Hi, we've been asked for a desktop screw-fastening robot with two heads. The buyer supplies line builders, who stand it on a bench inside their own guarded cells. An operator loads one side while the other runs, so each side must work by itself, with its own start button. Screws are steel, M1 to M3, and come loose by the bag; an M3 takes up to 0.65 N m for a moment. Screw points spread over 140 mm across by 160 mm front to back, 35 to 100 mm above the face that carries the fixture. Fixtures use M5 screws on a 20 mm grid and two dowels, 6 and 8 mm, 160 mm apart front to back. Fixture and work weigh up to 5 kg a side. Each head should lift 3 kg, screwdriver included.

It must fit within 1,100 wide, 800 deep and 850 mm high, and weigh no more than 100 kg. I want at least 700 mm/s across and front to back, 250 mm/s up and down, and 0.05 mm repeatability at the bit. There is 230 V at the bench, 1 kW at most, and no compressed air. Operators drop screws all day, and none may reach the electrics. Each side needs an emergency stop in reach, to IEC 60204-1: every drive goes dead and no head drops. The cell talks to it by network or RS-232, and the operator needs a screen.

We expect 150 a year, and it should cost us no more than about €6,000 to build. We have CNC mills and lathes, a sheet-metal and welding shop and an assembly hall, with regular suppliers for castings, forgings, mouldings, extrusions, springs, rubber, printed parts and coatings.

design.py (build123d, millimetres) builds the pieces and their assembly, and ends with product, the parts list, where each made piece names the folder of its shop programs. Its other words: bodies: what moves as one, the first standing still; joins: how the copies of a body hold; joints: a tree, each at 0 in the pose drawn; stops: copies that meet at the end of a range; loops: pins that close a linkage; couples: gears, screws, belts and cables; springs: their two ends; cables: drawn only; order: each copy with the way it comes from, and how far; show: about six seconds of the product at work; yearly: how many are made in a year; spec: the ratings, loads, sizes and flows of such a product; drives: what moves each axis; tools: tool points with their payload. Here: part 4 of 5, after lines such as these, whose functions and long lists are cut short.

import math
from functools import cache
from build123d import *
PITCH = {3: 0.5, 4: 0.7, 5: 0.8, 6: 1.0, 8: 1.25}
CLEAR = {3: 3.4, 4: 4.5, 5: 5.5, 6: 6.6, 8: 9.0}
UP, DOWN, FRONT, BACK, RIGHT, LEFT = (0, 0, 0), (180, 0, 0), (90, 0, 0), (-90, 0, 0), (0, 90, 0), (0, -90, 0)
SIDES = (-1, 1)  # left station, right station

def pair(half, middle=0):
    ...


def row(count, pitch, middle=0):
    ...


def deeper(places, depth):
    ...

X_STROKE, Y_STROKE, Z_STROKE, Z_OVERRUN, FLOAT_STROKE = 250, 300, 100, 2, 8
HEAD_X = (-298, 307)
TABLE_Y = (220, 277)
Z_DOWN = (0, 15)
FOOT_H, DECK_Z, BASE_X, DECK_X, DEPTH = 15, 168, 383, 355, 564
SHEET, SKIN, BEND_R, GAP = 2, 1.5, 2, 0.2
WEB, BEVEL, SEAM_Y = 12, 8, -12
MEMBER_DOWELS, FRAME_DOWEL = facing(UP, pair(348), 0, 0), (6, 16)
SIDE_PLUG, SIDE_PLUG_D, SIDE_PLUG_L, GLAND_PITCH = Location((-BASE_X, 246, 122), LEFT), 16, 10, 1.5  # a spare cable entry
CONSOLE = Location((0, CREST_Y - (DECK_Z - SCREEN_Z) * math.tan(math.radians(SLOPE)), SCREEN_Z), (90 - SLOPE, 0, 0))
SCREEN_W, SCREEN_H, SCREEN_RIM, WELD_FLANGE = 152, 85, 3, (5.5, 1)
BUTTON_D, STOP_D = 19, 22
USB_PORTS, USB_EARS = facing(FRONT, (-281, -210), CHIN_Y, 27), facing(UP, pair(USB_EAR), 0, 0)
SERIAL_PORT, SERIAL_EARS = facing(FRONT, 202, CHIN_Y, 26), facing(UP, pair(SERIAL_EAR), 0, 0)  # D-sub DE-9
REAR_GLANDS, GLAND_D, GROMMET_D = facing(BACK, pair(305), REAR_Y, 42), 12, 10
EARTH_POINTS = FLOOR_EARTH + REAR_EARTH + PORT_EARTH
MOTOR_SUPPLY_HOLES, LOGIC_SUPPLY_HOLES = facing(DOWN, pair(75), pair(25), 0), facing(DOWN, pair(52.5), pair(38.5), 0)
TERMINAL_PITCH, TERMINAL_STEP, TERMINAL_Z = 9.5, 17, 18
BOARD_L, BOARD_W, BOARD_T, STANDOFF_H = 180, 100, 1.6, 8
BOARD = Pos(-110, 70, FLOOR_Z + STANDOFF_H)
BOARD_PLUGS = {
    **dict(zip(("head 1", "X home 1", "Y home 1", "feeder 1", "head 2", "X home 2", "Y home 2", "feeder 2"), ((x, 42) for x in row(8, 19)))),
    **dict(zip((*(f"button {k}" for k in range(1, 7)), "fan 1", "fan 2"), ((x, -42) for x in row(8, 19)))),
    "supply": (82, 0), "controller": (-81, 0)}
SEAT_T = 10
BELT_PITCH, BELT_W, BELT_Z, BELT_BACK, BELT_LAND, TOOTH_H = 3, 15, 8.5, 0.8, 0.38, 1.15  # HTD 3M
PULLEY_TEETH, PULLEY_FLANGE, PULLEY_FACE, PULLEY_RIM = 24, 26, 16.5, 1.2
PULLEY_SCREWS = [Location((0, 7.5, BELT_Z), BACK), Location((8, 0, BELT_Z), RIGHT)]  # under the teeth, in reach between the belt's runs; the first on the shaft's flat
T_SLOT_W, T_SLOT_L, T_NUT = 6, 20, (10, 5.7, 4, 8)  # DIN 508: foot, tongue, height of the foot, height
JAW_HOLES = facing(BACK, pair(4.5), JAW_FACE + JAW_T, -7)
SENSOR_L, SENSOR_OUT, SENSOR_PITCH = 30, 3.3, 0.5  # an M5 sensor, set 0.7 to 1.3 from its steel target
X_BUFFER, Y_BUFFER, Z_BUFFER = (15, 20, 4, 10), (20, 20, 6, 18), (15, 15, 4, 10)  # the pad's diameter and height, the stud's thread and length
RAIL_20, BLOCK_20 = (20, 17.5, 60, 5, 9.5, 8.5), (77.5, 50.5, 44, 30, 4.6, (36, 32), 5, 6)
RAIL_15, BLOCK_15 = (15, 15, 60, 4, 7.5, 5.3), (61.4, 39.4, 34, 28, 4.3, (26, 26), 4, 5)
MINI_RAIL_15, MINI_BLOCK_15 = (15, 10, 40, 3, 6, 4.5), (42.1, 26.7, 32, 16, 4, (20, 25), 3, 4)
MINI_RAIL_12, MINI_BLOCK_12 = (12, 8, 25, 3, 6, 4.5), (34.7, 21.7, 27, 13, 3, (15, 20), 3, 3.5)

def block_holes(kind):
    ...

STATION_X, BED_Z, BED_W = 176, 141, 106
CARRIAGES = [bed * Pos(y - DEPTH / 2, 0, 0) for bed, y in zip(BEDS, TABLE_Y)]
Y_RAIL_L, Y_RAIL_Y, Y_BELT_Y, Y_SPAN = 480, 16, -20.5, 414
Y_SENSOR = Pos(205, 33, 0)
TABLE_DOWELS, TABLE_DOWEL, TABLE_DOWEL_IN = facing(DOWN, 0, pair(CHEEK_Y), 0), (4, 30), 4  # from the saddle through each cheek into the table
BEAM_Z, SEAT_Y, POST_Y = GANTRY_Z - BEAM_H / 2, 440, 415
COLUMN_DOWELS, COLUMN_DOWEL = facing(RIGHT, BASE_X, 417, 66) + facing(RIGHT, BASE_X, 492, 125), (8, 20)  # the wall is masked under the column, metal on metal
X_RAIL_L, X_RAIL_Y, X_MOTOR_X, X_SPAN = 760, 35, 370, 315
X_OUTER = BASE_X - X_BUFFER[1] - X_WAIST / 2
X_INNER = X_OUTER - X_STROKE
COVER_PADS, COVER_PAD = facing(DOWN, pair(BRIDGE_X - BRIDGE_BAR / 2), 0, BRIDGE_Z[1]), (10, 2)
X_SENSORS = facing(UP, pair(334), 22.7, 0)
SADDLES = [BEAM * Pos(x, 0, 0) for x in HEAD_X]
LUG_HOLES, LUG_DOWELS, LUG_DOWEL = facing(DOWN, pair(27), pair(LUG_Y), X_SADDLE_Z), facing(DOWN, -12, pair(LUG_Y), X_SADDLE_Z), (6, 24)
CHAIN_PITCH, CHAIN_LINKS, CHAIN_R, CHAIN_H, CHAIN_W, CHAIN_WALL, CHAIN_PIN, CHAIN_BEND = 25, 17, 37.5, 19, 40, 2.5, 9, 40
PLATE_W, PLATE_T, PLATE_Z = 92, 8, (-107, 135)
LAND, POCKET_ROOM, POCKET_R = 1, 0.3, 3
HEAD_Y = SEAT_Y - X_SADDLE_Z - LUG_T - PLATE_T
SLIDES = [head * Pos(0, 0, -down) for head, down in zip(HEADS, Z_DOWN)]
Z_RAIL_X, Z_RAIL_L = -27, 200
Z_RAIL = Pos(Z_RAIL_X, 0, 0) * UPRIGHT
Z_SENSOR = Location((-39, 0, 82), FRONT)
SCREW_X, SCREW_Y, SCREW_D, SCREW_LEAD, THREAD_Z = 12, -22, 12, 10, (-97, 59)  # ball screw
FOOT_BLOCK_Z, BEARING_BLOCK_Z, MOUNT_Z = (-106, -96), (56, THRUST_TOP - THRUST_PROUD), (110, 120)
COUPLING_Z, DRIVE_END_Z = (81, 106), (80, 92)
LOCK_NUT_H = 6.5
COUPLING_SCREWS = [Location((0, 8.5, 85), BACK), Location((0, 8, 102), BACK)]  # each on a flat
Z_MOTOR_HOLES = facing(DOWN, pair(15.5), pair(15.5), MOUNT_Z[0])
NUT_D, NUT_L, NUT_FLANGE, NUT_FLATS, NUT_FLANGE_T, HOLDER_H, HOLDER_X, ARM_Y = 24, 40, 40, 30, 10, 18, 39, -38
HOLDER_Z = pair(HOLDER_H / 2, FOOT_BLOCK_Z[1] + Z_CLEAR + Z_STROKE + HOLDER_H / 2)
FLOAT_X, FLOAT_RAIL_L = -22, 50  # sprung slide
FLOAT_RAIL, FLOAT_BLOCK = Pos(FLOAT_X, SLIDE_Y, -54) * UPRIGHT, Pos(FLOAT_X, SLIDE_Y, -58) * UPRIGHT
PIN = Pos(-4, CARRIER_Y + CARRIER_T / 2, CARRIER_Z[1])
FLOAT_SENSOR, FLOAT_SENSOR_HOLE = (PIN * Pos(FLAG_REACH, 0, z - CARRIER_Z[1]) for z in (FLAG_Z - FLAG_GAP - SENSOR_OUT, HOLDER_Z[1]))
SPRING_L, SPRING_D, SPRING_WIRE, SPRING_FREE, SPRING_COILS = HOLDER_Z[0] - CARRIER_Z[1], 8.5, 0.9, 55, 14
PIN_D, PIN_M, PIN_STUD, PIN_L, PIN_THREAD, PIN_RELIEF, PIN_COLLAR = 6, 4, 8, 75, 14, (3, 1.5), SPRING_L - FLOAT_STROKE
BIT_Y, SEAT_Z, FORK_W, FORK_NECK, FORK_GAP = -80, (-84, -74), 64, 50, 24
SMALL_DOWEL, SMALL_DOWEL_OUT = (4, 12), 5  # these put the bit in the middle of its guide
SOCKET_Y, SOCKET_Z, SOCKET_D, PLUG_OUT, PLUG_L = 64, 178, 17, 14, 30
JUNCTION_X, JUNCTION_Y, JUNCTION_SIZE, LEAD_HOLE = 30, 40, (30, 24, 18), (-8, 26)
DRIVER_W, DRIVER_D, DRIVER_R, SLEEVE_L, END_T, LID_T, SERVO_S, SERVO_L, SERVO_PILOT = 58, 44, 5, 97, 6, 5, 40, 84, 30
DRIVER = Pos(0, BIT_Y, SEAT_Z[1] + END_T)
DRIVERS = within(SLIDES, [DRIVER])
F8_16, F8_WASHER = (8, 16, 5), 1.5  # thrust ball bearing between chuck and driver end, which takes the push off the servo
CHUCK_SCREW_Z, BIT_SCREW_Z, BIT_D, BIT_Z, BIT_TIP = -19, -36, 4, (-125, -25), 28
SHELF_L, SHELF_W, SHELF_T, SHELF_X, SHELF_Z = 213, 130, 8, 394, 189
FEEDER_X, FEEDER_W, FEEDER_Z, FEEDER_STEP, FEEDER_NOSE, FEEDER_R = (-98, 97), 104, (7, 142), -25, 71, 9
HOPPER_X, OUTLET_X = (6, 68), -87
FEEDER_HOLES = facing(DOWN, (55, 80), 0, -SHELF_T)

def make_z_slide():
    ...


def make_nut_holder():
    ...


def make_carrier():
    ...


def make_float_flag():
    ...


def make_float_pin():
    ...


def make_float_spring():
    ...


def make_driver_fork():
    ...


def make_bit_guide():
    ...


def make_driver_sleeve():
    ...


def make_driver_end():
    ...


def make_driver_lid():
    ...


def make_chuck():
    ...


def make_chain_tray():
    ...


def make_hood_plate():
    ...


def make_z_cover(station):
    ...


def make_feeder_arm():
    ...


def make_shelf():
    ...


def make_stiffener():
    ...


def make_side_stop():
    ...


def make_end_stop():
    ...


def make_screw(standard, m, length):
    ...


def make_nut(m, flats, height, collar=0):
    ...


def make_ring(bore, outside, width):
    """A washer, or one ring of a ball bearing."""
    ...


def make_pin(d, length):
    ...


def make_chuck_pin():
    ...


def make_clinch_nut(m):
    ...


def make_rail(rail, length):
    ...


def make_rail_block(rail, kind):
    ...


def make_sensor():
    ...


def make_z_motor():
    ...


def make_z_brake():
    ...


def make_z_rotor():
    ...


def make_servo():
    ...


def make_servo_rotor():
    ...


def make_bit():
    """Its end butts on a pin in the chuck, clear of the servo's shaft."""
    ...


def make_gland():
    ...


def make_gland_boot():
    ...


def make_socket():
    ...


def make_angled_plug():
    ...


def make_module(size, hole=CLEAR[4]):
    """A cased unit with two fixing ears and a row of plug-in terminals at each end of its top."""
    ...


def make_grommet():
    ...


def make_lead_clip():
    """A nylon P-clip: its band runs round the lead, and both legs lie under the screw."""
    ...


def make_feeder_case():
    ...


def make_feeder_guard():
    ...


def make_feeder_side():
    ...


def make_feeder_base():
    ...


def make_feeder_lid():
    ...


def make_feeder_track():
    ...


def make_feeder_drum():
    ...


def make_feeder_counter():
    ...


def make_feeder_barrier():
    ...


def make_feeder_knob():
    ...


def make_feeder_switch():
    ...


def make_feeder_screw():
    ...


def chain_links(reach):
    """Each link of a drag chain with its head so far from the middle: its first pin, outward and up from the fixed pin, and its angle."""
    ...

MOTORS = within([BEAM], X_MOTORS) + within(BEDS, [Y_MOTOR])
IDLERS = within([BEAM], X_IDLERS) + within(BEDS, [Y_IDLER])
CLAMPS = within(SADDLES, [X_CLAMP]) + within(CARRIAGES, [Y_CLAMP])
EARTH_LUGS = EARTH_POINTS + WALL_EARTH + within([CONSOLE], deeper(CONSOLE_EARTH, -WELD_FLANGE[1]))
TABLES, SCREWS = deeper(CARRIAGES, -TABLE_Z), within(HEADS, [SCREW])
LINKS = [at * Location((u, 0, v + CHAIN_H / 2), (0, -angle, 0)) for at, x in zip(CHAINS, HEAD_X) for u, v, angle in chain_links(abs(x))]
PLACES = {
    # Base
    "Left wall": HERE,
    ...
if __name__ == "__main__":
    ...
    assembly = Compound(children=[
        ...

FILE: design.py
        *[at * make_screw("ISO4762", 4, 12) for at in PLACES["Mount screw"]],  # Mount screw
        *[at * make_z_motor() for at in PLACES["Z motor"]],  # Z motor
        *[at * make_z_brake() for at in PLACES["Z brake"]],  # Z brake
        *[at * make_z_rotor() for at in PLACES["Z rotor"]],  # Z rotor
        *[at * make_screw("ISO4762", 3, 14) for at in PLACES["Z motor screw"]],  # Z motor screw
        *[at * make_chain_tray() for at in PLACES["Chain tray"]],  # Chain tray
        *[at * make_clinch_nut(4) for at in PLACES["Tray nut"]],  # Tray nut
        *[at * make_clinch_nut(3) for at in PLACES["Junction nut"]],  # Junction nut
        *[at * make_grommet() for at in PLACES["Tray grommet"]],  # Tray grommet
        *[at * make_screw("ISO7380", 4, 8) for at in PLACES["Tray screw"]],  # Tray screw
        *[at * make_module(JUNCTION_SIZE, CLEAR[3]) for at in PLACES["Head junction"]],  # Head junction
        *[at * make_screw("ISO7380", 3, 8) for at in PLACES["Junction screw"]],  # Junction screw
        *[at * make_hood_plate() for at in PLACES["Hood plate"]],  # Hood plate
        *[at * make_screw("ISO7380", 4, 6) for at in PLACES["Hood screw"]],  # Hood screw
        *[at * make_z_cover(0) for at in PLACES["Left Z cover"]],  # Left Z cover
        *[at * make_z_cover(1) for at in PLACES["Right Z cover"]],  # Right Z cover
        *[at * make_screw("ISO7380", 3, 8) for at in PLACES["Z cover screw"]],  # Z cover screw
        *[at * make_socket() for at in PLACES["Driver socket"]],  # Driver socket
        *[at * make_angled_plug() for at in PLACES["Driver plug"]],  # Driver plug
        *[at * make_nut(SOCKET_D, 20, 3) for at in PLACES["Socket nut"]],  # Socket nut
        *[at * make_rail_block(MINI_RAIL_15, MINI_BLOCK_15) for at in PLACES["Z block"]],  # Z block
        *[at * make_screw("ISO4762", 3, 10) for at in PLACES["Z block screw"]],  # Z block screw
        *[at * make_z_slide() for at in PLACES["Z slide"]],  # Z slide
        *[at * make_nut_holder() for at in PLACES["Nut holder"]],  # Nut holder
        *[at * make_screw("ISO4762", 4, 20) for at in PLACES["Holder screw"]],  # Holder screw
        *[at * make_rail(MINI_RAIL_12, FLOAT_RAIL_L) for at in PLACES["Float rail"]],  # Float rail
        *[at * make_screw("ISO4762", 3, 10) for at in PLACES["Float rail screw"]],  # Float rail screw
        *[at * make_sensor() for at in PLACES["Float sensor"]],  # Float sensor
        *[at * make_nut(5, 8, 2.5) for at in PLACES["Float sensor nut"]],  # Float sensor nut
        *[at * make_lead_clip() for at in PLACES["Lead clip"]],  # Lead clip
        *[at * make_screw("ISO7380", 4, 10) for at in PLACES["Lead clip screw"]],  # Lead clip screw
        *[at * make_rail_block(MINI_RAIL_12, MINI_BLOCK_12) for at in PLACES["Float block"]],  # Float block

        *[at * make_carrier() for at in PLACES["Carrier"]],  # Carrier
        *[at * make_screw("ISO4762", 3, 8) for at in PLACES["Carrier screw"]],  # Carrier screw
        *[at * make_pin(*SMALL_DOWEL) for at in PLACES["Carrier dowel"]],  # Carrier dowel
        *[at * make_float_flag() for at in PLACES["Float target"]],  # Float target
        *[at * make_float_pin() for at in PLACES["Float pin"]],  # Float pin
        *[at * make_float_spring() for at in PLACES["Float spring"]],  # Float spring
        *[at * make_nut(4, 7, 3.2) for at in PLACES["Float nut"]],  # Float nut
        *[at * make_nut(4, 7, 3.2, 1.8) for at in PLACES["Target nut"]],  # Target nut
        *[at * make_driver_fork() for at in PLACES["Driver fork"]],  # Driver fork
        *[at * make_screw("ISO4762", 4, 12) for at in PLACES["Fork screw"]],  # Fork screw
        *[at * make_pin(*SMALL_DOWEL) for at in PLACES["Fork dowel"]],  # Fork dowel
        *[at * make_bit_guide() for at in PLACES["Bit guide"]],  # Bit guide
        *[at * make_screw("ISO4762", 4, 12) for at in PLACES["Guide screw"]],  # Guide screw
        *[at * make_driver_end() for at in PLACES["Driver end"]],  # Driver end
        *[at * make_driver_sleeve() for at in PLACES["Driver sleeve"]],  # Driver sleeve
        *[at * make_screw("ISO4762", 3, 25) for at in PLACES["Driver screw"]],  # Driver screw
        *[at * make_driver_lid() for at in PLACES["Driver lid"]],  # Driver lid
        *[at * make_screw("ISO10642", 3, 12) for at in PLACES["Lid screw"]],  # Lid screw
        *[at * make_servo() for at in PLACES["Servo"]],  # Servo
        *[at * make_servo_rotor() for at in PLACES["Servo rotor"]],  # Servo rotor
        *[at * make_screw("ISO4762", 4, 10) for at in PLACES["Servo screw"]],  # Servo screw
        *[at * make_ring(F8_16[0] + 0.2, F8_16[1], F8_16[2] - F8_WASHER) for at in PLACES["Spindle bearing"]],  # Spindle bearing
        *[at * make_ring(F8_16[0], F8_16[1] - 0.2, F8_WASHER) for at in PLACES["Spindle bearing washer"]],  # Spindle bearing washer
        *[at * make_chuck() for at in PLACES["Chuck"]],  # Chuck
        *[at * make_screw("ISO4026", 4, 6) for at in PLACES["Chuck screw"]],  # Chuck screw
        *[at * make_chuck_pin() for at in PLACES["Chuck pin"]],  # Chuck pin
        *[at * make_bit() for at in PLACES["Bit"]],  # Bit
        *[at * make_screw("ISO4026", 3, 6) for at in PLACES["Bit screw"]],  # Bit screw
        *[at * make_gland() for at in PLACES["Gland"]],  # Gland
        *[at * make_gland_boot() for at in PLACES["Gland boot"]],  # Gland boot
        *[at * make_feeder_arm() for at in PLACES["Feeder arm"]],  # Feeder arm
        *[at * make_ring(6.4, 12, 1.6) for at in PLACES["Arm washer"]],  # Arm washer
        *[at * make_screw("ISO4762", 6, 30) for at in PLACES["Arm screw"]],  # Arm screw
        *[at * make_shelf() for at in PLACES["Shelf"]],  # Shelf
        *[at * make_screw("ISO10642", 5, 20) for at in PLACES["Shelf screw"]],  # Shelf screw
        *[at * make_stiffener() for at in PLACES["Stiffener"]],  # Stiffener
        *[at * make_side_stop() for at in PLACES["Side stop"]],  # Side stop
        *[at * make_screw("ISO4762", 4, 25) for at in PLACES["Side stop screw"]],  # Side stop screw
        *[at * make_end_stop() for at in PLACES["End stop"]],  # End stop
        *[at * make_screw("ISO4762", 4, 16) for at in PLACES["End stop screw"]],  # End stop screw
        *[at * make_feeder_base() for at in PLACES["Feeder base"]],  # Feeder base
        *[at * make_feeder_case() for at in PLACES["Feeder case"]],  # Feeder case
        *[at * make_feeder_side() for at in PLACES["Feeder side"]],  # Feeder side
        *[at * make_feeder_lid() for at in PLACES["Feeder lid"]],  # Feeder lid
        *[at * make_feeder_track() for at in PLACES["Feeder track"]],  # Feeder track
        *[at * make_feeder_drum() for at in PLACES["Feeder drum"]],  # Feeder drum
        *[at * make_feeder_guard() for at in PLACES["Feeder guard"]],  # Feeder guard
        *[at * make_feeder_counter() for at in PLACES["Feeder counter"]],  # Feeder counter
        *[at * make_feeder_barrier() for at in PLACES["Feeder light barrier"]],  # Feeder light barrier
        *[at * make_feeder_knob() for at in PLACES["Feeder knob"]],  # Feeder knob
        *[at * make_feeder_switch() for at in PLACES["Feeder switch"]],  # Feeder switch
        *[at * make_feeder_screw() for at in PLACES["Feeder case screw"]],  # Feeder case screw
        *[at * make_screw("ISO4762", 4, 14) for at in PLACES["Feeder fixing screw"]],  # Feeder fixing screw
    ])


# ================================================================ pieces
def made(folder, material, finish):
    return {"folder": folder, "material": material, "finish": finish}


def unit(name, material, finish, grams, threads=()):
    return {"bought": name, "material": material, "finish": finish, "grams": round(grams, 1), **({"threads": list(threads)} if threads else {})}


def xyz(point):
    return [round(v, 3) for v in (point.position if isinstance(point, Location) else point)]


def axis_of(at):
    return xyz(at.z_axis.direction)


def inside(d, places, depth, pitch=None):
    return [{"male": False, "d": d, "pitch": pitch or PITCH[d], "from": xyz(at), "to": xyz(at * Pos(0, 0, -depth))} for at in places]


def outside(d, start, end, pitch=None):
    return [{"male": True, "d": d, "pitch": pitch or PITCH[d], "from": [0, 0, start], "to": [0, 0, end]}]


def sensor_threads(places, depth):
    return {"threads": inside(5, places, depth, SENSOR_PITCH)}


def panel_nut(d, height):
    return unit(f"panel nut M{d} x 1", "brass", "nickel", d / 7, inside(d, [Pos(0, 0, height)], height, 1))


def rail_entry(size, length, grams_a_mm):
    return unit(f"profile rail and carriage {size}, {length:.0f} long", "bearing steel", "ground steel", length * grams_a_mm)


def block_entry(size, length, kind, grams):
    return rail_entry(size, length, 0) | {"grams": grams, "threads": inside(kind[6], block_holes(kind), kind[7])}


def buffer_entry(d, height, m, stud, kind="rubber", material="rubber"):
    return unit(f"{kind} buffer {d} x {height} with stud M{m} x {stud}", material, "black rubber", d * d * height / 600, outside(m, 0, -stud))


def stud_entry(length):
    return unit(f"weld stud M4 x {length}, ISO 13918 PT", "steel", "copper", length / 10, outside(4, WELD_FLANGE[1], length))


def dowel_entry(d, length):
    return {"bought": f"ISO2338 {d}x{length}"}


def belt_entry(span):
    length = 2 * span + PULLEY_TEETH * BELT_PITCH
    return unit(f"timing belt HTD 3M, {BELT_W} wide, endless, {length} long", "rubber", "black rubber", 0.033 * length) | {"flexible": True}


PLATE, EXTRUDED, STEEL, GALVANISED = "aluminium 6061-T6", "aluminium 6063-T6", "steel DC01", "galvanised steel DX51D"
STRONG_STEEL, STAINLESS_BAR, STAINLESS_SHEET, COVER_PLASTIC = "structural steel S355", "stainless steel 303", "stainless steel 304", "ABS"
WHITE, BLACK, ANODISED = "#f1efec paint", "#2b2c2e paint", "#303133 anodised"
AXIS_MOTOR_NAME = "closed-loop stepper motor NEMA 23, 56 x 76, 1.9 N m, 4.2 A, shaft 8 x 24 for 140 N radial load, encoder 1000 lines"
Z_MOTOR_NAME = "closed-loop stepper motor NEMA 17, 42 x 48, 0.55 N m, 2 A, power-off brake 24 V 0.5 N m, encoder 1000 lines"
SERVO_NAME = "DC servo motor 40 mm, 48 V 100 W, 0.32 N m, 3000 rpm, with serial encoder"
THRUST_NAME, CONNECTOR_NAME = "thrust ball bearing F8-16M, 8 x 16 x 5", "hybrid circular connector M17, keyed, 3 + PE pins of 14 A and 5 signal pins"
BALL_SCREW_NAME = f"ball screw and nut {SCREW_D} x {SCREW_LEAD}, thread {THREAD_Z[1] - THREAD_Z[0]} long"
SCREEN_NAME, FAN_NAME = "touch screen 7 inch, 800 x 480, 24 V 6 W", "fan 80 x 25, 24 V 2 W"
STOP_NAME = "emergency stop switch 22 mm, turn to release, 2 NC, 24 V 3 A"
ROCKER_NAME = "lit rocker switch, two poles, 250 V 10 A, snap-in"
IDLER_NAME = "toothed idler HTD 3M, 24 teeth, 15 mm belt, with two ball bearings 688, bore 8"
GLAND_NAME = "cable gland M12 x 1.5 with bend guard"
FEEDER_NAME = "automatic screw feeder, with rails for M1 to M3, 200 ml, 24 V 10 W, with screw-ready output"
SENSOR = unit("inductive proximity sensor M5 x 0.5, 24 V NPN, range 2 mm", "stainless steel 304", "stainless steel", 4, outside(5, SENSOR_OUT, SENSOR_OUT - SENSOR_L, SENSOR_PITCH))
CHAIN_NAME = f"cable drag chain 14 x 30, R38, {CHAIN_LINKS} links, with end brackets"
PIECES = {
    "Left wall": made("left_wall", EXTRUDED, WHITE) | {"threads": inside(SIDE_PLUG_D, [SIDE_PLUG], WEB, GLAND_PITCH)},
    "Right wall": made("right_wall", EXTRUDED, WHITE),
    "Left corner": made("left_corner", PLATE, WHITE),
    "Right corner": made("right_corner", PLATE, WHITE),
    "Tongue screw": {"bought": "ISO4762 M4x20"},
    "Corner screw": {"bought": "ISO10642 M4x20", "finish": "stainless steel"},
    "Cross member": made("cross_member", PLATE, "aluminium"),
    "Member dowel": dowel_entry(*FRAME_DOWEL),
    "Member screw": {"bought": "ISO4762 M6x60"},
    "Floor": made("floor", GALVANISED, "zinc steel"),
    "Floor nut": {"bought": "CLINCH M4"},
    "Tab nut": {"bought": "CLINCH M4"},
    "Floor screw": {"bought": "ISO7380 M4x8", "finish": "stainless steel"},
    "Foot": unit("rubber foot 30 x 15 with stud M8 x 20", "rubber", "black rubber", 24, outside(8, 0, -20)),
    "Port plate": made("port_plate", STEEL, WHITE),
    "Port plate nut": {"bought": "CLINCH M4"},
    "Port plate screw": {"bought": "ISO7380 M4x6", "finish": "stainless steel"},
    "USB socket": unit("USB A panel socket, 5 V", "PBT", "dark grey plastic", 9, inside(3, deeper(USB_EARS, SHEET), 6)),
    "Serial socket": unit("D-sub DE-9 panel socket, RS-232", "steel", "nickel", 10, inside(3, deeper(SERIAL_EARS, SHEET), 6)),
    "Port screw": {"bought": "ISO7380 M3x6", "finish": "stainless steel"},
    "Mains switch": unit(ROCKER_NAME, "PA6", "black plastic", 7),
    "Mains rocker": unit(ROCKER_NAME, "PC", "#d01818 plastic", 2),
    "Network socket": unit("RJ45 panel socket, shielded, with two ears", "steel", "nickel", 10),
    "Network screw": {"bought": "ISO7380 M3x8", "finish": "stainless steel"},
    "Hole plug": unit("taper screw plug DIN906 M16x1.5, steel, hexagon socket 8", "steel", "blackened steel", 12.3, outside(SIDE_PLUG_D, 0, -SIDE_PLUG_L, GLAND_PITCH)),
    "Console": made("console", STEEL, WHITE),
    "Console bracket": made("console_bracket", STEEL, WHITE),
    "Console screw": {"bought": "ISO7380 M4x10", "finish": "stainless steel"},
    "Screen stud": {"bought": "STUD M3x10"},
    "Console earth stud": stud_entry(8),
    "Screen case": unit(SCREEN_NAME, "ABS", "dark grey plastic", 430),
    "Screen glass": unit(SCREEN_NAME, "glass", "#2f3547 paint", 60),
    "Screen nut": {"bought": "ISO4032 M3"},
    "Button": unit("panel push button 19 mm, momentary, 24 V 2 A", "stainless steel 304", "stainless steel", 26, outside(BUTTON_D, 0, -16, 1)),
    "Button nut": panel_nut(BUTTON_D, 3),
    "Stop ring": unit("self-adhesive yellow ring 50 x 0.5, bore 26, for an emergency stop", "PC", "yellow plastic", 0.9),
    "Stop switch": unit(STOP_NAME, "stainless steel 304", "stainless steel", 38, outside(STOP_D, 0, -18, 1)),
    "Stop mushroom": unit(STOP_NAME, "aluminium", "#b8142a paint", 14),
    "Stop nut": panel_nut(STOP_D, 3),
    "Rear panel": made("rear_panel", STEEL, WHITE),
    "Rear screw": {"bought": "ISO7380 M4x8", "finish": "stainless steel"},
    "Fan frame": unit(FAN_NAME, "PBT", "black plastic", 44),
    "Fan wheel": unit(FAN_NAME, "PBT", "black plastic", 30),
    "Fan screw": {"bought": "ISO7380 M4x35", "finish": "stainless steel"},
    "Fan nut": {"bought": "ISO10511 M4"},
    "Mains inlet": unit("IEC appliance inlet C14, 250 V 10 A, with fuse T 6.3 A, snap-in, 2 mm panel", "PA6", "black plastic", 17),
    "Rear gland": unit("cable gland M12 x 1.5, cable 3.5 to 7 mm, nylon", "PA6", "black plastic", 4, outside(GLAND_D, 0, -8, GLAND_PITCH)),
    "Rear gland nut": unit("hex lock nut M12x1.5, 15 across flats, 2.8 high", "brass", "nickel", 2, inside(GLAND_D, [Pos(0, 0, 2.8)], 2.8, GLAND_PITCH)),
    "Centre deck": made("centre_deck", STEEL, BLACK),
    "Side deck": made("side_deck", STEEL, BLACK),
    "Deck screw": {"bought": "ISO7380 M3x8", "finish": "stainless steel"},
    "Stepper drive": unit("closed-loop stepper drive 24 to 70 V, 7 A peak, with a switch for a 24 V brake", "aluminium", "black paint", 280),
    "Servo drive": unit("DC servo drive 24 to 70 V, 12 A peak, CANopen, with torque mode", "aluminium", "dark grey paint", 300),
    "Controller": unit("motion controller, 6 step axes and CANopen, 24 V 8 W", "steel", "grey paint", 520),
    "Safety relay": unit("safety relay 24 V 2 W, two channels, feedback loop, three contacts 6 A", "PA6", "yellow plastic", 170),
    "Contactor": unit("contactor 230 V 12 A with mirror contact, coil 24 V 3 W", "PA6", "grey plastic", 230),
    "Mains filter": unit("mains filter 250 V 6 A", "steel", "nickel", 130),
    "Bus terminal": unit("distribution terminal 2 x 9 ways, 30 A, a 10 A fuse to each way", "PA6", "grey plastic", 150),
    "Shunt clamp": unit("shunt regulator for a 48 V bus, clamps at 53 V, 50 W resistor, 4700 uF", "aluminium", "aluminium", 240),
    "Earth bar": unit("earth bar, 10 screw terminals, 1.5 to 6 mm2", "brass", "brass", 110),
    "Module screw": {"bought": "ISO7380 M4x8", "finish": "stainless steel"},
    "Motor supply": unit("enclosed power supply 230 V to 48 V 12.5 A, 600 W", "aluminium", "aluminium", 980, inside(4, MOTOR_SUPPLY_HOLES, 5)),
    "Motor supply screw": {"bought": "ISO7380 M4x6", "finish": "stainless steel"},
    "Logic supply": unit("enclosed power supply 230 V to 24 V 4.5 A, 108 W", "aluminium", "aluminium", 340, inside(3, LOGIC_SUPPLY_HOLES, 5)),
    "Logic supply screw": {"bought": "ISO7380 M3x5", "finish": "stainless steel"},
    "Earth lug": unit("ring terminal M4, 1.5 mm2", "copper", "tin", 1),
    "Earth stud": {"bought": "STUD M4x10"},
    "Earth nut": {"bought": "ISO10511 M4"},
    "Earth screw": {"bought": "ISO7380 M4x8", "finish": "stainless steel"},
    "Board standoff": {"bought": "STANDOFF M3x10"},
    "IO board": made("io_board", "FR4", "green"),
    "Board screw": {"bought": "ISO7380 M3x6", "finish": "stainless steel"},
    "Axis motor": unit(AXIS_MOTOR_NAME, "steel", "black paint", 780),
    "Axis encoder": unit(AXIS_MOTOR_NAME, "PA6", "black plastic", 70),
    "Axis rotor": unit(AXIS_MOTOR_NAME, "steel", "bright steel", 270),
    "Axis motor screw": {"bought": "ISO4762 M5x10"},
    "Pulley": unit("timing pulley HTD 3M, 24 teeth, 15 mm belt, bore 8, without hub", "aluminium", "aluminium", 17, inside(4, deeper(PULLEY_SCREWS, -1), 4.5)),
    "Pulley screw": {"bought": "ISO4026 M4x4"},
    "Idler": unit(IDLER_NAME, "aluminium", "aluminium", 16),
    "Idler core": unit(IDLER_NAME, "bearing steel", "bright steel", 3),
    "Idler bush": made("idler_bush", STAINLESS_BAR, "stainless steel"),
    "Idler washer": {"bought": "ISO7089 M5"},
    "Idler screw": {"bought": "ISO4762 M5x30"},
    "Idler nut": unit("T-slot nut DIN 508 M5, for a 6 slot", "steel", "blackened steel", 4, inside(5, [Pos(0, 0, T_NUT[2])], T_NUT[3])),
    "Idler strap": made("idler_strap", STRONG_STEEL, BLACK),
    "Strap nut": {"bought": "CLINCH M4"},
    "Tension block": made("tension_block", PLATE, "aluminium"),
    "Tension block screw": {"bought": "ISO4762 M4x20"},
    "Jack screw": {"bought": "ISO4017 M4x20"},
    "X belt": belt_entry(X_SPAN),
    "Y belt": belt_entry(Y_SPAN),
    "Belt clamp": made("belt_clamp", PLATE, "aluminium"),
    "Clamp jaw": made("clamp_jaw", PLATE, "aluminium"),
    "Jaw screw": {"bought": "ISO7380 M3x12", "finish": "stainless steel"},
    "Clamp screw": {"bought": "ISO4762 M4x12"},
    "Home sensor": SENSOR,
    "Home sensor nut": {"bought": "ISO4035 M5x0.5"},
    "Y bed": made("y_bed", EXTRUDED, ANODISED) | sensor_threads([Y_SENSOR], SEAT_T),
    "Bed dowel": dowel_entry(*FRAME_DOWEL),
    "Bed screw": {"bought": "ISO4762 M5x16"},
    "Y rail": rail_entry("20", Y_RAIL_L, 2.21),
    "Y rail screw": {"bought": "ISO4762 M5x16"},
    "Y block": block_entry("20", Y_RAIL_L, BLOCK_20, 300),
    "Y block screw": {"bought": "ISO4762 M5x10"},
    "Y saddle": made("y_saddle", PLATE, ANODISED),
    "Cheek": made("cheek", PLATE, ANODISED),
    "Table": made("table", PLATE, ANODISED),
    "Table dowel": dowel_entry(*TABLE_DOWEL),
    "Table screw": {"bought": "ISO4762 M4x30"},
    "Strip cap": made("strip_cap", PLATE, WHITE),
    "Y buffer": buffer_entry(*Y_BUFFER),
    "Cap screw": {"bought": "ISO4762 M4x50"},
    "Y strip": made("y_strip", STEEL, WHITE),
    "Strip screw": {"bought": "ISO7380 M3x8", "finish": "stainless steel"},
    "Left column": made("left_column", EXTRUDED, ANODISED),
    "Right column": made("right_column", EXTRUDED, ANODISED),
    "Column dowel": dowel_entry(*COLUMN_DOWEL),
    "Column screw": {"bought": "ISO4762 M6x30"},
    "Post buffer": buffer_entry(*X_BUFFER),
    "Beam": made("beam", EXTRUDED, "aluminium") | sensor_threads(X_SENSORS, SEAT_T),
    "Beam screw": {"bought": "ISO4762 M6x20"},
    "X rail": rail_entry("15", X_RAIL_L, 1.45),
    "X rail screw": {"bought": "ISO4762 M4x16"},
    "Middle stop": made("middle_stop", PLATE, "aluminium"),
    "Middle stop screw": {"bought": "ISO4762 M5x16"},
    "Middle buffer": buffer_entry(*X_BUFFER),
    "Cover pad": {"bought": f"FOOT {COVER_PAD[0]}x{COVER_PAD[1]}"},
    "X block": block_entry("15", X_RAIL_L, BLOCK_15, 180),
    "X block screw": {"bought": "ISO4762 M4x10"},
    "X saddle": made("x_saddle", PLATE, "aluminium"),
    "Lug dowel": dowel_entry(*LUG_DOWEL),
    "Lug screw": {"bought": "ISO4762 M5x25"},
    "Front cover": made("front_cover", STEEL, WHITE),
    "Front cover screw": {"bought": "ISO7380 M4x8", "finish": "stainless steel"},
    "Top cover": made("top_cover", STEEL, WHITE),
    "Top cover nut": {"bought": "CLINCH M4"},
    "Top cover screw": {"bought": "ISO7380 M4x8", "finish": "stainless steel"},
    "Back cover": made("back_cover", STEEL, WHITE),
    "Back cover nut": {"bought": "CLINCH M4"},
    "Back cover screw": {"bought": "ISO7380 M4x8", "finish": "stainless steel"},
    "Chain foot": unit(CHAIN_NAME, "PA6-GF30", "black plastic", 7),
    "Chain link": unit(CHAIN_NAME, "PA6-GF30", "black plastic", 8),
    "Chain head": unit(CHAIN_NAME, "PA6-GF30", "black plastic", 8),
    "Chain foot screw": {"bought": "ISO7380 M4x8", "finish": "stainless steel"},
    "Chain head screw": {"bought": "ISO7380 M4x8", "finish": "stainless steel"},
    "Z plate": made("z_plate", PLATE, "aluminium") | sensor_threads(deeper([Z_SENSOR], -LAND), PLATE_T + LAND),
    "Z rail": rail_entry("miniature 15", Z_RAIL_L, 1.06),
    "Z rail screw": {"bought": "ISO4762 M3x12"},
    "Z buffer": buffer_entry(*Z_BUFFER, "polyurethane", "TPU"),
    "Z sensor": SENSOR,
    "Z sensor nut": {"bought": "ISO4035 M5x0.5"},
    "Foot block": made("foot_block", PLATE, "aluminium"),
    "Foot inner ring": {"bought": "BEARING 688"},
    "Foot outer ring": {"bought": "BEARING 688"},
    "Bearing block": made("bearing_block", PLATE, "aluminium"),
    "Thrust inner ring": {"bought": "BEARING 608"},
    "Thrust outer ring": {"bought": "BEARING 608"},
    "Retainer": made("retainer", STAINLESS_SHEET, "stainless steel"),
    "Retainer screw": {"bought": "ISO4762 M3x8"},
    "Lock nut": unit("bearing lock nut M8 x 1, 14 across flats, with locking screw", "steel", "blackened steel", 6, inside(8, [Pos(0, 0, LOCK_NUT_H)], LOCK_NUT_H, 1)),
    "Ball screw": unit(BALL_SCREW_NAME, "bearing steel", "bright steel", 135, outside(SCREW_D, *THREAD_Z, SCREW_LEAD) + outside(8, THREAD_Z[1] + 12, DRIVE_END_Z[0], 1)),
    "Ball nut": unit(BALL_SCREW_NAME, "bearing steel", "grey steel", 137, inside(SCREW_D, [Pos(0, 0, HOLDER_Z[1] + NUT_FLANGE_T)], NUT_L, SCREW_LEAD)),
    "Ball nut screw": {"bought": "ISO7380 M4x20"},
    "Coupling": unit("bellows coupling 19 x 25, bores 5 and 6, 1 N m", "aluminium", "aluminium", 14, inside(4, deeper(COUPLING_SCREWS, -1), 6.5)),
    "Coupling screw": {"bought": "ISO4026 M4x6"},
    "Motor mount": made("motor_mount", PLATE, "aluminium"),
    "Foot block screw": {"bought": "ISO4762 M4x12"},
    "Bearing block screw": {"bought": "ISO4762 M4x12"},
    "Mount screw": {"bought": "ISO4762 M4x12"},
    "Z motor": unit(Z_MOTOR_NAME, "steel", "black paint", 270, inside(3, deeper(Z_MOTOR_HOLES, MOUNT_Z[1] - MOUNT_Z[0]), 4.5)),
    "Z brake": unit(Z_MOTOR_NAME, "steel", "black paint", 220),
    "Z rotor": unit(Z_MOTOR_NAME, "steel", "bright steel", 105),
    "Z motor screw": {"bought": "ISO4762 M3x14"},
    "Chain tray": made("chain_tray", STRONG_STEEL, BLACK),
    "Tray nut": {"bought": "CLINCH M4"},
    "Junction nut": {"bought": "CLINCH M3"},
    "Tray grommet": unit("rubber grommet for a 10 hole and a 2 panel, bore 5", "rubber", "black rubber", 0.5),
    "Tray screw": {"bought": "ISO7380 M4x8", "finish": "stainless steel"},
    "Head junction": unit("junction box, plug-in terminals, 4 cables in and 5 out, 48 V 12 A", "PA6", "black plastic", 25),
    "Junction screw": {"bought": "ISO7380 M3x8", "finish": "stainless steel"},
    "Hood plate": made("hood_plate", STEEL, WHITE),
    "Hood screw": {"bought": "ISO7380 M4x6", "finish": "stainless steel"},
    "Left Z cover": made("left_z_cover", COVER_PLASTIC, "#f1efec plastic"),
    "Right Z cover": made("right_z_cover", COVER_PLASTIC, "#f1efec plastic"),
    "Z cover screw": {"bought": "ISO7380 M3x8", "finish": "stainless steel"},
    "Driver socket": unit(f"{CONNECTOR_NAME}, panel socket", "zinc", "nickel", 14, outside(SOCKET_D, 0, -10, 1) + outside(SOCKET_D, 2, 8, 1)),
    "Driver plug": unit(f"{CONNECTOR_NAME}, angled plug", "zinc", "nickel", 36, inside(SOCKET_D, [Pos(0, 0, 8)], 6, 1)),
    "Socket nut": panel_nut(SOCKET_D, 3),
    "Z block": block_entry("miniature 15", Z_RAIL_L, MINI_BLOCK_15, 59),
    "Z block screw": {"bought": "ISO4762 M3x10"},
    "Z slide": made("z_slide", PLATE, "aluminium"),
    "Nut holder": made("nut_holder", PLATE, "aluminium") | sensor_threads([FLOAT_SENSOR_HOLE], HOLDER_H),
    "Holder screw": {"bought": "ISO4762 M4x20"},
    "Float rail": rail_entry("miniature 12", FLOAT_RAIL_L, 0.65),
    "Float rail screw": {"bought": "ISO4762 M3x10"},
    "Float sensor": SENSOR,
    "Float sensor nut": {"bought": "ISO4035 M5x0.5"},
    "Lead clip": unit("nylon P-clip 3 mm, 10 wide, M4, black", "PA6", "black plastic", 0.5),
    "Lead clip screw": {"bought": "ISO7380 M4x10", "finish": "stainless steel"},
    "Float block": block_entry("miniature 12", FLOAT_RAIL_L, MINI_BLOCK_12, 34),
    "Carrier": made("carrier", PLATE, ANODISED) | {"threads": inside(4, [PIN], PIN_STUD + 1.5)},
    "Carrier screw": {"bought": "ISO4762 M3x8"},
    "Carrier dowel": dowel_entry(*SMALL_DOWEL),
    "Float target": made("float_flag", GALVANISED, "zinc steel"),
    "Float pin": made("float_pin", STAINLESS_BAR, "stainless steel") | {"threads": outside(PIN_M, -PIN_RELIEF[1], -PIN_STUD) + outside(PIN_M, PIN_L - PIN_THREAD, PIN_L)},
    "Float spring": made("float_spring", "spring steel", "bright steel"),
    "Float nut": {"bought": "ISO4032 M4"},
    "Target nut": {"bought": "ISO10511 M4"},
    "Driver fork": made("driver_fork", PLATE, ANODISED),
    "Fork screw": {"bought": "ISO4762 M4x12"},
    "Fork dowel": dowel_entry(*SMALL_DOWEL),
    "Bit guide": made("bit_guide", PLATE, ANODISED),
    "Guide screw": {"bought": "ISO4762 M4x12"},
    "Driver end": made("driver_end", PLATE, ANODISED),
    "Driver sleeve": made("driver_sleeve", EXTRUDED, "#a9dc6a anodised"),
    "Driver screw": {"bought": "ISO4762 M3x25"},
    "Driver lid": made("driver_lid", PLATE, ANODISED),
    "Lid screw": {"bought": "ISO10642 M3x12", "finish": "stainless steel"},
    "Servo": unit(SERVO_NAME, "steel", "black paint", 370),
    "Servo rotor": unit(SERVO_NAME, "steel", "bright steel", 110),
    "Servo screw": {"bought": "ISO4762 M4x10"},
    "Spindle bearing": unit(THRUST_NAME, "bearing steel", "ground steel", 2.8),
    "Spindle bearing washer": unit(THRUST_NAME, "bearing steel", "ground steel", 1.5),
    "Chuck": made("chuck", STAINLESS_BAR, "stainless steel"),
    "Chuck screw": {"bought": "ISO4026 M4x6"},
    "Chuck pin": unit("slotted spring pin ISO 8752 2.5 x 16, heavy duty, 4.38 kN", "spring steel", "oiled spring steel", 0.37) | {"flexible": True},
    "Bit": unit("screwdriver bit PH0, magnetic, shank 4 with a flat, 100 long", "tool steel", "grey steel", 8),
    "Bit screw": {"bought": "ISO4026 M3x6"},
    "Gland": unit(GLAND_NAME, "brass", "nickel", 9, outside(GLAND_D, SLEEVE_L + LID_T, SLEEVE_L - 1, GLAND_PITCH)),
    "Gland boot": unit(GLAND_NAME, "PA6", "black plastic", 7),
    "Feeder arm": made("feeder_arm", PLATE, ANODISED),
    "Arm washer": {"bought": "ISO7089 M6"},
    "Arm screw": {"bought": "ISO4762 M6x30"},
    "Shelf": made("shelf", PLATE, ANODISED),
    "Shelf screw": {"bought": "ISO10642 M5x20", "finish": "stainless steel"},
    "Stiffener": made("stiffener", PLATE, ANODISED),
    "Side stop": made("side_stop", PLATE, ANODISED),
    "Side stop screw": {"bought": "ISO4762 M4x25"},
    "End stop": made("end_stop", PLATE, ANODISED),
    "End stop screw": {"bought": "ISO4762 M4x16"},
    "Feeder base": unit(FEEDER_NAME, "steel", "black paint", 600, inside(4, deeper(FEEDER_HOLES, SHELF_T), FEEDER_Z[0])),
    "Feeder case": unit(FEEDER_NAME, "steel", "#c9c9c6 paint", 1500),
    "Feeder side": unit(FEEDER_NAME, "steel", "#33343a paint", 220),
    "Feeder lid": unit(FEEDER_NAME, "PC", "clear", 14),
    "Feeder track": unit(FEEDER_NAME, "stainless steel 304", "stainless steel", 200),
    "Feeder drum": unit(FEEDER_NAME, "stainless steel 304", "stainless steel", 200),
    "Feeder guard": unit(FEEDER_NAME, "ABS", "#ebe7dc plastic", 8),
    "Feeder counter": unit(FEEDER_NAME, "ABS", "#3f62b5 plastic", 4),
    "Feeder light barrier": unit(FEEDER_NAME, "ABS", "#3f62b5 plastic", 1),
    "Feeder knob": unit(FEEDER_NAME, "ABS", "black plastic", 1),
    "Feeder switch": unit(FEEDER_NAME, "ABS", "black plastic", 3),
    "Feeder case screw": unit(FEEDER_NAME, "steel", "nickel", 0.2),
    "Feeder fixing screw": {"bought": "ISO4762 M4x14"},
}


# ================================================================ bodies and joints
def copies(names, share=0, of=1):
    """The copies of the pieces named; with of, one of so many equal shares (a station's, a belt drive's)."""
    return [f"{name}-{k + 1}" for name in names.split(", ") for k in range(share * len(PLACES[name]) // of, (share + 1) * len(PLACES[name]) // of)]


def one(name, share=0, of=1, k=0):
    return copies(name, share, of)[k]


HAND = ("Left", "Right")
BELT_AXES = ("X1", "X2", "Y1", "Y2")
CLOSING_PIN = 13
BELTS = copies("X belt, Y belt")
CLAMP_PIECES = "Belt clamp, Clamp jaw, Jaw screw, Clamp screw"
CLIP_PIECES = "Lead clip, Lead clip screw"
bodies, joints, stops, loops, couples, drives, springs = {"frame": copies("Floor")}, [], [], [], [], [], []


def joint(name, kind, on, pieces, at, axis, limits=None):
    bodies[name] = pieces
    joints.append({"name": name, "type": kind, "on": on, "moves": name, "at": xyz(at), "axis": axis} | ({"range": xyz(limits)} if limits else {}))


def chain_bends(reach):
    """How far each link is turned against the one that it hangs on."""
    angles = [0, *(angle for _, _, angle in chain_links(reach)), 180]
    return [b - a for k, (a, b) in enumerate(zip(angles, angles[1:])) if k != CLOSING_PIN]


def link(s, k):
    return f"chain {s + 1} link {k + 1}"


def ends(name, limits, low, high):
    stops.extend({"joint": name, "at": at, "between": between} for at, between in zip(xyz(limits), (low, high)))


for s, side in enumerate(SIDES):
    x, y, z, floating, spindle = (f"{axis}{s + 1}" for axis in ("X", "Y", "Z", "float ", "spindle "))
    limits = sorted(side * reach - HEAD_X[s] for reach in (X_INNER, X_OUTER))
    joint(x, "slide", "frame", copies(CLAMP_PIECES, s, 4) + copies(CLIP_PIECES, 2 * s + 1, 4) + copies(f"{HAND[s]} Z cover") + copies(
        "X saddle, X block, X block screw, Lug dowel, Lug screw, Z plate, Z rail, Z rail screw, Z buffer, Z sensor, Z sensor nut, Foot block, Foot outer ring, "
        "Bearing block, Thrust outer ring, Retainer, Retainer screw, Motor mount, Foot block screw, Bearing block screw, Mount screw, Z motor, Z brake, "
        "Z motor screw, Chain tray, Tray nut, Junction nut, Tray grommet, Tray screw, Chain head, Chain head screw, Head junction, Junction screw, Hood plate, Hood screw, Z cover screw, Driver socket, Driver plug, Socket nut", s, 2),
        SADDLES[s], [1, 0, 0], limits)
    ends(x, limits, *[copies("X saddle", s, 2) + [one(buffer, s, 2)] for buffer in ("Middle buffer", "Post buffer")][::side])

    # The drag chain hangs from both its ends, and closes in the bend; its links turn one way only
    pins = [*LINKS[s * CHAIN_LINKS:(s + 1) * CHAIN_LINKS], PLACES["Chain head"][s]]
    carriers, bends = ["frame", *(link(s, k) for k in range(CHAIN_LINKS)), x], chain_bends(abs(HEAD_X[s]))
    for k in (*range(CLOSING_PIN), *range(CHAIN_LINKS - 1, CLOSING_PIN - 1, -1)):
        upper = k >= CLOSING_PIN
        joint(link(s, k), "hinge", carriers[k + 2 * upper], [one("Chain link", s, 2, k)], pins[k + upper], [0, side if upper else -side, 0], [-bends[k], CHAIN_BEND - bends[k]])
        joints[-1]["limp"] = True
    loops.append({"between": carriers[CLOSING_PIN:CLOSING_PIN + 2], "at": xyz(pins[CLOSING_PIN]), "axis": [0, 1, 0]})

    limits = [end - TABLE_Y[s] for end in pair(Y_STROKE / 2, DEPTH / 2)]
    joint(y, "slide", "frame", copies(CLAMP_PIECES, s + 2, 4) + copies("Y saddle, Y block, Y block screw, Cheek, Table, Table dowel, Table screw", s, 2), CARRIAGES[s], [0, 1, 0], limits)
    ends(y, limits, *([one("Y saddle", s, 2), buffer] for buffer in copies("Y buffer", s, 2)))

    # Over the feeder the controller ends the stroke at the outlet; over the table the work stands in a fixture, at least 28 high
    limits = [Z_DOWN[s] - Z_STROKE - Z_OVERRUN, Z_DOWN[s] + Z_OVERRUN]
    joint(z, "slide", x, copies("Z slide, Z block, Z block screw, Nut holder, Holder screw, Ball nut, Ball nut screw, Float rail, Float rail screw, Float sensor, Float sensor nut", s, 2)
          + copies(CLIP_PIECES, 2 * s, 4), SLIDES[s] * Z_RAIL, [0, 0, 1], limits)
    ends(z, limits, *([one(name, s, 2), one("Z buffer", s, 2, k)] for k, name in enumerate(("Nut holder", "Z slide"))))
    joint(f"{z} screw", "hinge", x, copies("Ball screw, Foot inner ring, Thrust inner ring, Lock nut, Coupling, Coupling screw, Z rotor", s, 2), SCREWS[s], [0, 0, 1])
    couples.append({"follows": f"{z} screw", "drive": z, "ratio": -360 / SCREW_LEAD, "between": copies("Ball screw, Ball nut", s, 2), "unit": True})
    # Rated at 0.28 N m, which is half the holding torque, through the screw's 90 %
    drives.append({"joint": z, "by": copies("Z motor, Z rotor", s, 2), "rated": 155, "peak": 310, "speed": 300, "brake": True})

    joint(floating, "slide", z, copies(
        "Carrier, Carrier screw, Carrier dowel, Float target, Float block, Float pin, Float spring, Float nut, Target nut, Driver fork, Fork screw, Fork dowel, Bit guide, Guide screw, "
        "Driver end, Driver sleeve, Driver screw, Driver lid, Lid screw, Servo, Servo screw, Spindle bearing, Gland, Gland boot", s, 2), SLIDES[s] * FLOAT_BLOCK, [0, 0, 1], [0, FLOAT_STROKE])
    ends(floating, [0, FLOAT_STROKE], copies("Float nut, Nut holder", s, 2), copies("Float pin, Nut holder", s, 2))
    springs.append({"copy": one("Float spring", s, 2), "from": [floating, xyz(SLIDES[s] * PIN)], "to": [z, xyz(SLIDES[s] * PIN * Pos(0, 0, SPRING_L))]})

    joint(spindle, "hinge", floating, copies("Servo rotor, Spindle bearing washer, Chuck, Chuck screw, Chuck pin, Bit, Bit screw", s, 2), DRIVERS[s], [0, 0, -1])
    # The motor's own rating, for screws up to M3, which take 0.65 N m for a moment; the drive limits the torque to what the screw and the bit in use bear
    drives.append({"joint": spindle, "by": copies("Servo, Servo rotor", s, 2), "rated": 0.32, "peak": 0.95, "speed": 18000})

for k, name in enumerate(BELT_AXES):
    joint(f"{name} motor", "hinge", "frame", copies("Axis rotor, Pulley, Pulley screw", k, 4), MOTORS[k], axis_of(MOTORS[k]))
    joint(f"{name} idler", "hinge", "frame", copies("Idler", k, 4), IDLERS[k], axis_of(IDLERS[k]))
    couples.append({"follows": f"{name} motor", "drive": name, "ratio": (-360 if k < 2 else 360) / (PULLEY_TEETH * BELT_PITCH),
                    "between": copies("Pulley, Belt clamp", k, 4), "belt": BELTS[k]})
    couples.append({"follows": f"{name} idler", "drive": f"{name} motor", "between": copies("Idler, Pulley", k, 4), "belt": BELTS[k]})
    # 1.9 N m holding gives 166 N at the belt; the drive is limited to the belt's 135 N
    drives.append({"joint": name, "by": copies("Axis motor, Axis rotor", k, 4), "rated": 80, "peak": 135, "speed": 800})


def joined(a, b, how):
    """Each copy of a with the copy of b that it sits in."""
    return [[copy, f"{b}-{k * len(PLACES[b]) // len(PLACES[a]) + 1}", how] for k, copy in enumerate(copies(a))]


# Set screws, buffers, float pins, retainer screws and the screws of the moving parts also get thread-locking compound, which is not listed
CLINCHED = {"Floor": "Board standoff, Floor nut, Tab nut", "Port plate": "Port plate nut", "Console": "Screen stud", "Idler strap": "Strap nut", "Top cover": "Top cover nut",
            "Back cover": "Back cover nut", "Chain tray": "Tray nut, Junction nut"}
PINNED = {"X saddle": "Lug dowel", "Y saddle": "Table dowel", "Carrier": "Carrier dowel", "Driver fork": "Fork dowel", "Chuck": "Chuck pin"}
WALLS = copies("Left wall, Right wall")
joins = [join for a, b, how in [
    ("Console bracket", "Console", "weld"), ("Console earth stud", "Console", "weld"),
    ("Mains switch", "Port plate", "snap"), ("Mains inlet", "Rear panel", "snap"), ("Tray grommet", "Chain tray", "snap"), ("Cover pad", "Middle stop", "glue"), ("Stop ring", "Console", "glue"),
    ("Foot inner ring", "Ball screw", "press"), *((name, host, "press") for host, names in (CLINCHED | PINNED).items() for name in names.split(", "))]
    for join in joined(a, b, how)] + [[stud, one(sheet), "press"] for stud, sheet in zip(copies("Earth stud"), ("Floor", "Floor", "Rear panel", "Port plate"))]
joins += [[dowel, WALLS[at.position.X > 0], "press"] for name in ("Member dowel", "Column dowel") for dowel, at in zip(copies(name), PLACES[name])]
joins += [[dowel, member, "press"] for dowel, member in zip(copies("Bed dowel"), 2 * copies("Cross member")[::2])]


# ================================================================ order of assembly
TOP, BELOW, AHEAD, REAR = [0, 0, 1], [0, 0, -1], [0, -1, 0], [0, 1, 0]


def put(names, way=None, travel=60, share=0, of=1):
    return [{"put": copies(names, share, of)} | ({"from": way, "travel": travel} if way else {})]


def fit(names, share=0, of=1, way=1, travel=65):
    """Each copy goes in along its own axis; those that go the same way share a step."""
    steps = {}
    for copy in copies(names, share, of):
        name, k = copy.rsplit("-", 1)
        steps.setdefault((name, *(way * v + 0 for v in axis_of(PLACES[name][int(k) - 1]))), []).append(copy)
    return [{"put": names, "from": list(key[1:]), "travel": travel} for key, names in steps.items()]


def group(name, steps, way, travel):
    return [{"group": name, "steps": steps}, {"put": [f"@{name}"], "from": way, "travel": travel}]


def earth(k):
    """One stud's lug and nut."""
    return [*fit("Earth lug", k if k < len(EARTH_POINTS) else len(EARTH_LUGS) - 1, len(EARTH_LUGS), 1, 12), *fit("Earth nut", k, len(PLACES["Earth nut"]), 1, 12)]


def earth_stud(k):
    return [*fit("Earth stud", k, len(EARTH_POINTS), -1, 12), *earth(k)]


def belt_drive(k):
    out = axis_of(MOTORS[k])
    back = [-v for v in out]
    return [
        *group(f"{BELT_AXES[k]} motor", [*put("Axis motor, Axis encoder, Axis rotor", None, 0, k, 4), *fit("Pulley, Pulley screw", k, 4)], back, 140),
        *fit("Axis motor screw, Tension block, Tension block screw", k, 4),
        *group(f"{BELT_AXES[k]} strap", [*put("Idler strap", None, 0, k, 4), *fit("Strap nut", k, 4, travel=10)], out, 60), *fit("Jack screw", k, 4, travel=22),
        *group(f"{BELT_AXES[k]} idler", [*put("Idler, Idler core", None, 0, k, 4), *fit("Idler bush", k, 4, -1)], out, 60),
        *fit("Idler nut, Idler washer, Idler screw", k, 4), *fit("Home sensor", k, 4, -1), *fit("Home sensor nut", k, 4)]

def belt(k):
    clamp = [*put("Belt clamp", None, 0, k, 4), *put("Clamp jaw", axis_of(CLAMPS[k] * JAW_HOLES[0]), 8, k, 4), *fit("Jaw screw", k, 4, travel=14)]
    return [{"put": [BELTS[k]], "in_place": "wound"}, *group(f"{BELT_AXES[k]} clamp", clamp, axis_of(MOTORS[k]), 60)]


def y_axis(s):
    return [*put("Y bed", None, 0, s, 2), *fit("Y rail, Y rail screw", s, 2), *belt_drive(s + 2)]


def head(s):
    def place(names, way=None, travel=60):
        return put(names, way, travel, s, 2)

    def screw(names, way=1, travel=65):
        return fit(names, s, 2, way, travel)

    bearings = [*place("Bearing block"), *put("Thrust inner ring, Thrust outer ring", TOP, 30, 2 * s, 4), *put("Thrust inner ring, Thrust outer ring", TOP, 30, 2 * s + 1, 4),
                *screw("Retainer, Retainer screw")]
    spindle = [*place("Ball screw, Ball nut"), *place("Nut holder", BELOW, 160), *screw("Ball nut screw"), *group(f"thrust bearing {s + 1}", bearings, TOP, 60), *screw("Lock nut"),
               *place("Foot inner ring, Foot outer ring", BELOW), *place("Foot block", BELOW), *place("Coupling", TOP),
               *group(f"Z motor {s + 1}", [*place("Z motor, Z brake, Z rotor"), *place("Motor mount", BELOW), *screw("Z motor screw")], TOP, 60), *screw("Coupling screw"),
               *screw("Z buffer", 1, 20)]
    carrier = [*place("Carrier"), *screw("Carrier dowel"), *place("Driver fork", AHEAD), *screw("Fork screw, Fork dowel"), *place("Bit guide", AHEAD), *screw("Guide screw, Float pin, Float spring")]
    return [
        *place("Z plate"), *screw("Z rail, Z rail screw"), *place("Z block", TOP, 200), *screw("Z sensor", -1), *screw("Z sensor nut"),
        *place("Z slide", AHEAD), *screw("Z block screw, Float rail, Float rail screw"), *place("Float block", BELOW),
        *group(f"ball screw {s + 1}", spindle, AHEAD, 80), *screw("Foot block screw, Bearing block screw, Mount screw, Holder screw"),
        *screw("Float sensor", -1, 35), *screw("Float sensor nut", 1, 15), *screw(CLIP_PIECES, 1, 20),
        {"group": f"carrier {s + 1}", "steps": carrier}, {"put": [f"@carrier {s + 1}"], "path": [[0, 0, -30], [0, -60, 0]]}, *screw("Carrier screw"), *screw("Float nut, Float target, Target nut", 1, 14),
        *group(f"tray {s + 1}", [*place("Chain tray"), *screw("Tray nut, Junction nut", 1, 10)], REAR, 60),
        *screw("Tray grommet, Tray screw, Head junction, Junction screw, Hood plate, Hood screw")]


def head_finish(s):
    cover = [*put(f"{HAND[s]} Z cover"), *fit("Driver socket, Socket nut, Driver plug", s, 2, travel=20)]
    motor = [*put("Driver end", None, 0, s, 2), *put("Servo, Servo rotor", TOP, 60, s, 2), *fit("Servo screw", s, 2, travel=100), *fit("Spindle bearing, Spindle bearing washer, Chuck", s, 2, -1),
             *fit("Chuck screw, Chuck pin", s, 2), *fit("Bit", s, 2, -1), *fit("Bit screw", s, 2)]
    return [*group(f"Z cover {s + 1}", cover, TOP, 340), *fit("Z cover screw", s, 2, travel=20), *group(f"driver {s + 1}", motor, TOP, 130),
            *fit("Driver sleeve, Driver screw, Driver lid, Lid screw", s, 2, travel=100), *put("Gland, Gland boot", TOP, 30, s, 2)]


def feeder(s):
    parts = "Feeder base, Feeder case, Feeder side, Feeder lid, Feeder track, Feeder drum, Feeder guard, Feeder counter, Feeder light barrier, Feeder knob, Feeder switch, Feeder case screw"
    shelf = [*put("Shelf", None, 0, s, 2), *fit("Side stop, End stop", s, 2), *fit("Stiffener", s, 2, -1), *fit("Side stop screw, End stop screw", s, 2)]
    return [*put("Feeder arm", [SIDES[s], 0, 0], 40, s, 2), *fit("Arm washer, Arm screw", s, 2), *group(f"shelf {s + 1}", shelf, TOP, 50), *fit("Shelf screw", s, 2),
            *put(parts, TOP, 35, s, 2), *fit("Feeder fixing screw", s, 2)]


OFF_CONSOLE = axis_of(CONSOLE)
order = [
    *put("Floor"), *fit("Board standoff", way=-1), *fit("Floor nut, Tab nut", travel=10), *earth_stud(0), *earth_stud(1),
    *fit("IO board, Board screw, Motor supply, Motor supply screw, Logic supply, Logic supply screw"),
    *fit("Stepper drive, Servo drive, Controller, Safety relay, Contactor, Mains filter, Bus terminal, Shunt clamp, Earth bar, Module screw"),
    *group("port plate", [*put("Port plate"), *fit("Port plate nut", travel=10), *earth_stud(3), *fit("USB socket, Serial socket", way=-1), *fit("Port screw"),
                          *put("Mains switch, Mains rocker", AHEAD)], AHEAD, 60), *fit("Port plate screw", travel=12),
    *put("Left wall, Right wall", TOP, 170), *fit("Floor screw, Foot, Hole plug"), *fit("Network socket", way=-1), *fit("Network screw"),
    *fit("Earth lug", 4, len(EARTH_LUGS)), *fit("Earth lug", 5, len(EARTH_LUGS)), *fit("Earth screw"), *put("Left corner, Right corner", AHEAD, 90), *fit("Tongue screw, Corner screw"),
    *group("console", [
        *put("Console"), *fit("Screen stud, Console bracket", way=-1), *fit("Console earth stud"), *earth(4), *put("Screen case, Screen glass", [-v for v in OFF_CONSOLE]), *fit("Screen nut"),
        *fit("Button, Stop ring"), *put("Stop switch, Stop mushroom", OFF_CONSOLE), *fit("Button nut, Stop nut")], AHEAD, 120), *fit("Console screw", travel=14),
    *fit("Member dowel", travel=20), *put("Cross member", TOP), *fit("Member screw, Bed dowel"),
    *(step for s in (0, 1) for step in group(f"Y axis {s + 1}", y_axis(s), TOP, 140)), *fit("Bed screw"), *belt(2), *belt(3), *put("Y block", REAR, 500),
    *group("rear panel", [*put("Rear panel"), *earth_stud(2), *put("Fan frame, Fan wheel", AHEAD), *fit("Fan screw, Fan nut, Mains inlet, Rear gland, Rear gland nut")], REAR, 60),
    *fit("Rear screw"),
    *fit("Column dowel"), *put("Left column", [-1, 0, 0]), *put("Right column", [1, 0, 0]), *fit("Column screw, Post buffer"),
    *fit("Side deck, Y saddle, Y block screw, Table dowel"), *fit("Clamp screw", 1, 2), *fit("Strip cap, Cap screw"), *fit("Y buffer", travel=25),
    *fit("Y strip"), *fit("Strip screw", travel=12), *fit("Cheek, Table, Table screw"),
    {"put": copies("Centre deck"), "path": [[0, 0, SHEET + 0.5], [0, -600, 0]]}, *fit("Deck screw"),
    *group("beam", [
        *put("Beam"), *fit("X rail, X rail screw"), *belt_drive(0), *belt_drive(1), *belt(0), *belt(1), *put("X block", [-1, 0, 0], 150, 0, 2), *put("X block", [1, 0, 0], 150, 1, 2),
        *fit("Middle stop, Middle stop screw, Middle buffer"), *fit("Cover pad", way=-1), *fit("X saddle, X block screw"), *fit("Clamp screw", 0, 2), *fit("Lug dowel", way=-1)], TOP, 160), *fit("Beam screw"),
    *put("Front cover", AHEAD), *fit("Front cover screw"), *group("top cover", [*put("Top cover"), *fit("Top cover nut", travel=10)], REAR, 160), *fit("Top cover screw"),
    *group("back cover", [*put("Back cover"), *fit("Back cover nut", travel=10)], REAR, 80), *fit("Back cover screw"),
    *(step for s in (0, 1) for step in group(f"head {s + 1}", head(s), AHEAD, 160)), *fit("Lug screw", travel=25),
    *({"put": [copy], "in_place": "threaded"} for copy in copies("Chain foot, Chain link, Chain head")), *fit("Chain foot screw, Chain head screw", travel=20),
    *head_finish(0), *head_finish(1), *feeder(0), *feeder(1)]


def pose(reaches, tables, down, floated=0, turns=0):
    values = {}
    for s, side in enumerate(SIDES):
        values |= {f"X{s + 1}": side * reaches[s] - HEAD_X[s], f"Y{s + 1}": tables[s] - TABLE_Y[s], f"Z{s + 1}": Z_DOWN[s] - down[s], f"float {s + 1}": floated, f"spindle {s + 1}": 360 * turns}
        values |= {link(s, k): bend - drawn for k, (bend, drawn) in enumerate(zip(chain_bends(reaches[s]), chain_bends(abs(HEAD_X[s])))) if k not in (CLOSING_PIN - 1, CLOSING_PIN)}
    return {name: round(value, 2) for name, value in values.items()}


def travel(start, end, seconds, turns=0):
    count = math.ceil(max(abs(b - a) for a, b in zip(start[0], end[0])) / 6)
    return [{"move": pose(*([a + (b - a) * k / count for a, b in zip(*axes)] for axes in zip(start, end)), 0, turns), "seconds": round(seconds / count, 3), "steady": True}
            for k in range(1, count + 1)]


def plunge(at, down, seconds, floated=0, turns=0):
    return [{"move": pose(*at[:2], [down, down], floated, turns), "seconds": seconds}]


PICK_DOWN, DRIVE_DOWN = BEAM_Z + DRIVER.position.Z + BIT_Z[0] - SHELF_Z - FEEDER_NOSE - 5, 96
SCREW_IN = 5  # an M3 screw: the float gives by its length, and the sensor's signal is back once it is down
TURNS = SCREW_IN / PITCH[3]
DRAWN = ([abs(x) for x in HEAD_X], TABLE_Y, Z_DOWN)
PICKING = ([SHELF_X + OUTLET_X] * 2, [(DEPTH - Y_STROKE) / 2 + 8] * 2, [0, 0])
DRIVING = ([STATION_X - 20] * 2, [HEAD_Y + BIT_Y + 60] * 2, [0, 0])
show = [*travel(DRAWN, PICKING, 0.5), *plunge(PICKING, PICK_DOWN, 0.5), *plunge(PICKING, 0, 0.4), *travel(PICKING, DRIVING, 1.2), *plunge(DRIVING, DRIVE_DOWN, 0.6, SCREW_IN),
        *plunge(DRIVING, DRIVE_DOWN, 1, 0, TURNS), *plunge(DRIVING, 0, 0.5, 0, TURNS), *travel(DRIVING, PICKING, 1.2, TURNS)]


# ================================================================ cables
def run(d, body, corners, frame=Pos(), radius=None):
    """Points and directions along straight runs, with a bend at each corner: of a good three diameters, unless its radius is given."""
    radius = radius or BEND_DIAMETERS * d
    corners = [(frame * Pos(corner)).position for corner in corners]
    ways = [(b - a).normalized() for a, b in zip(corners, corners[1:])]
    points = [(corners[0], ways[0])]
    for corner, a, b in zip(corners[1:], ways, ways[1:]):
        half = math.radians(a.get_angle(b)) / 2
        reach = radius * math.tan(half)
        points += [(corner - a * reach, a), (corner + (b - a).normalized() * radius * (1 / math.cos(half) - 1), (a + b).normalized()), (corner + b * reach, b)]
    points.append((corners[-1], ways[-1]))
    return [[body, xyz(point), xyz(way)] for (point, way), (before, _) in zip(points, [(Vector(), 0), *points]) if (point - before).length > 1]


def cable(d, through, finish="black rubber"):
    cables.append({"d": d, "finish": finish, "through": through})


def lead(d, start, height, end, *via, finish="grey rubber"):
    """A lead in the base: out of one terminal, across at a height, and into the other. A terminal is a place whose z axis points out of it."""
    def away(at):
        point, out = at.position, at.z_axis.direction
        return [point, Vector(point.X, point.Y, height) if out.Z > 0.99 else point + out * (4 * d + 4)]

    cable(d, run(d, "frame", [*away(start), *(Vector(x, y, height) for x, y in via), *away(end)[::-1]]), finish)


def terminal(at, size, across, end):
    return at * Pos(across, end * (size[1] / 2 - 6), size[2])


def supply_terminal(at, size, count, k):
    return at * Pos((size[0] - TERMINAL_STEP) / 2, row(count, TERMINAL_PITCH)[k], TERMINAL_Z)


def board_plug(name):
    return BOARD * Pos(*BOARD_PLUGS[name], BOARD_T)


def back_of(at, depth, across=0):
    return at * Location((across, 0, -depth), DOWN)


def rising(at, height):
    return [at.position, (at.position.X, at.position.Y, height)]
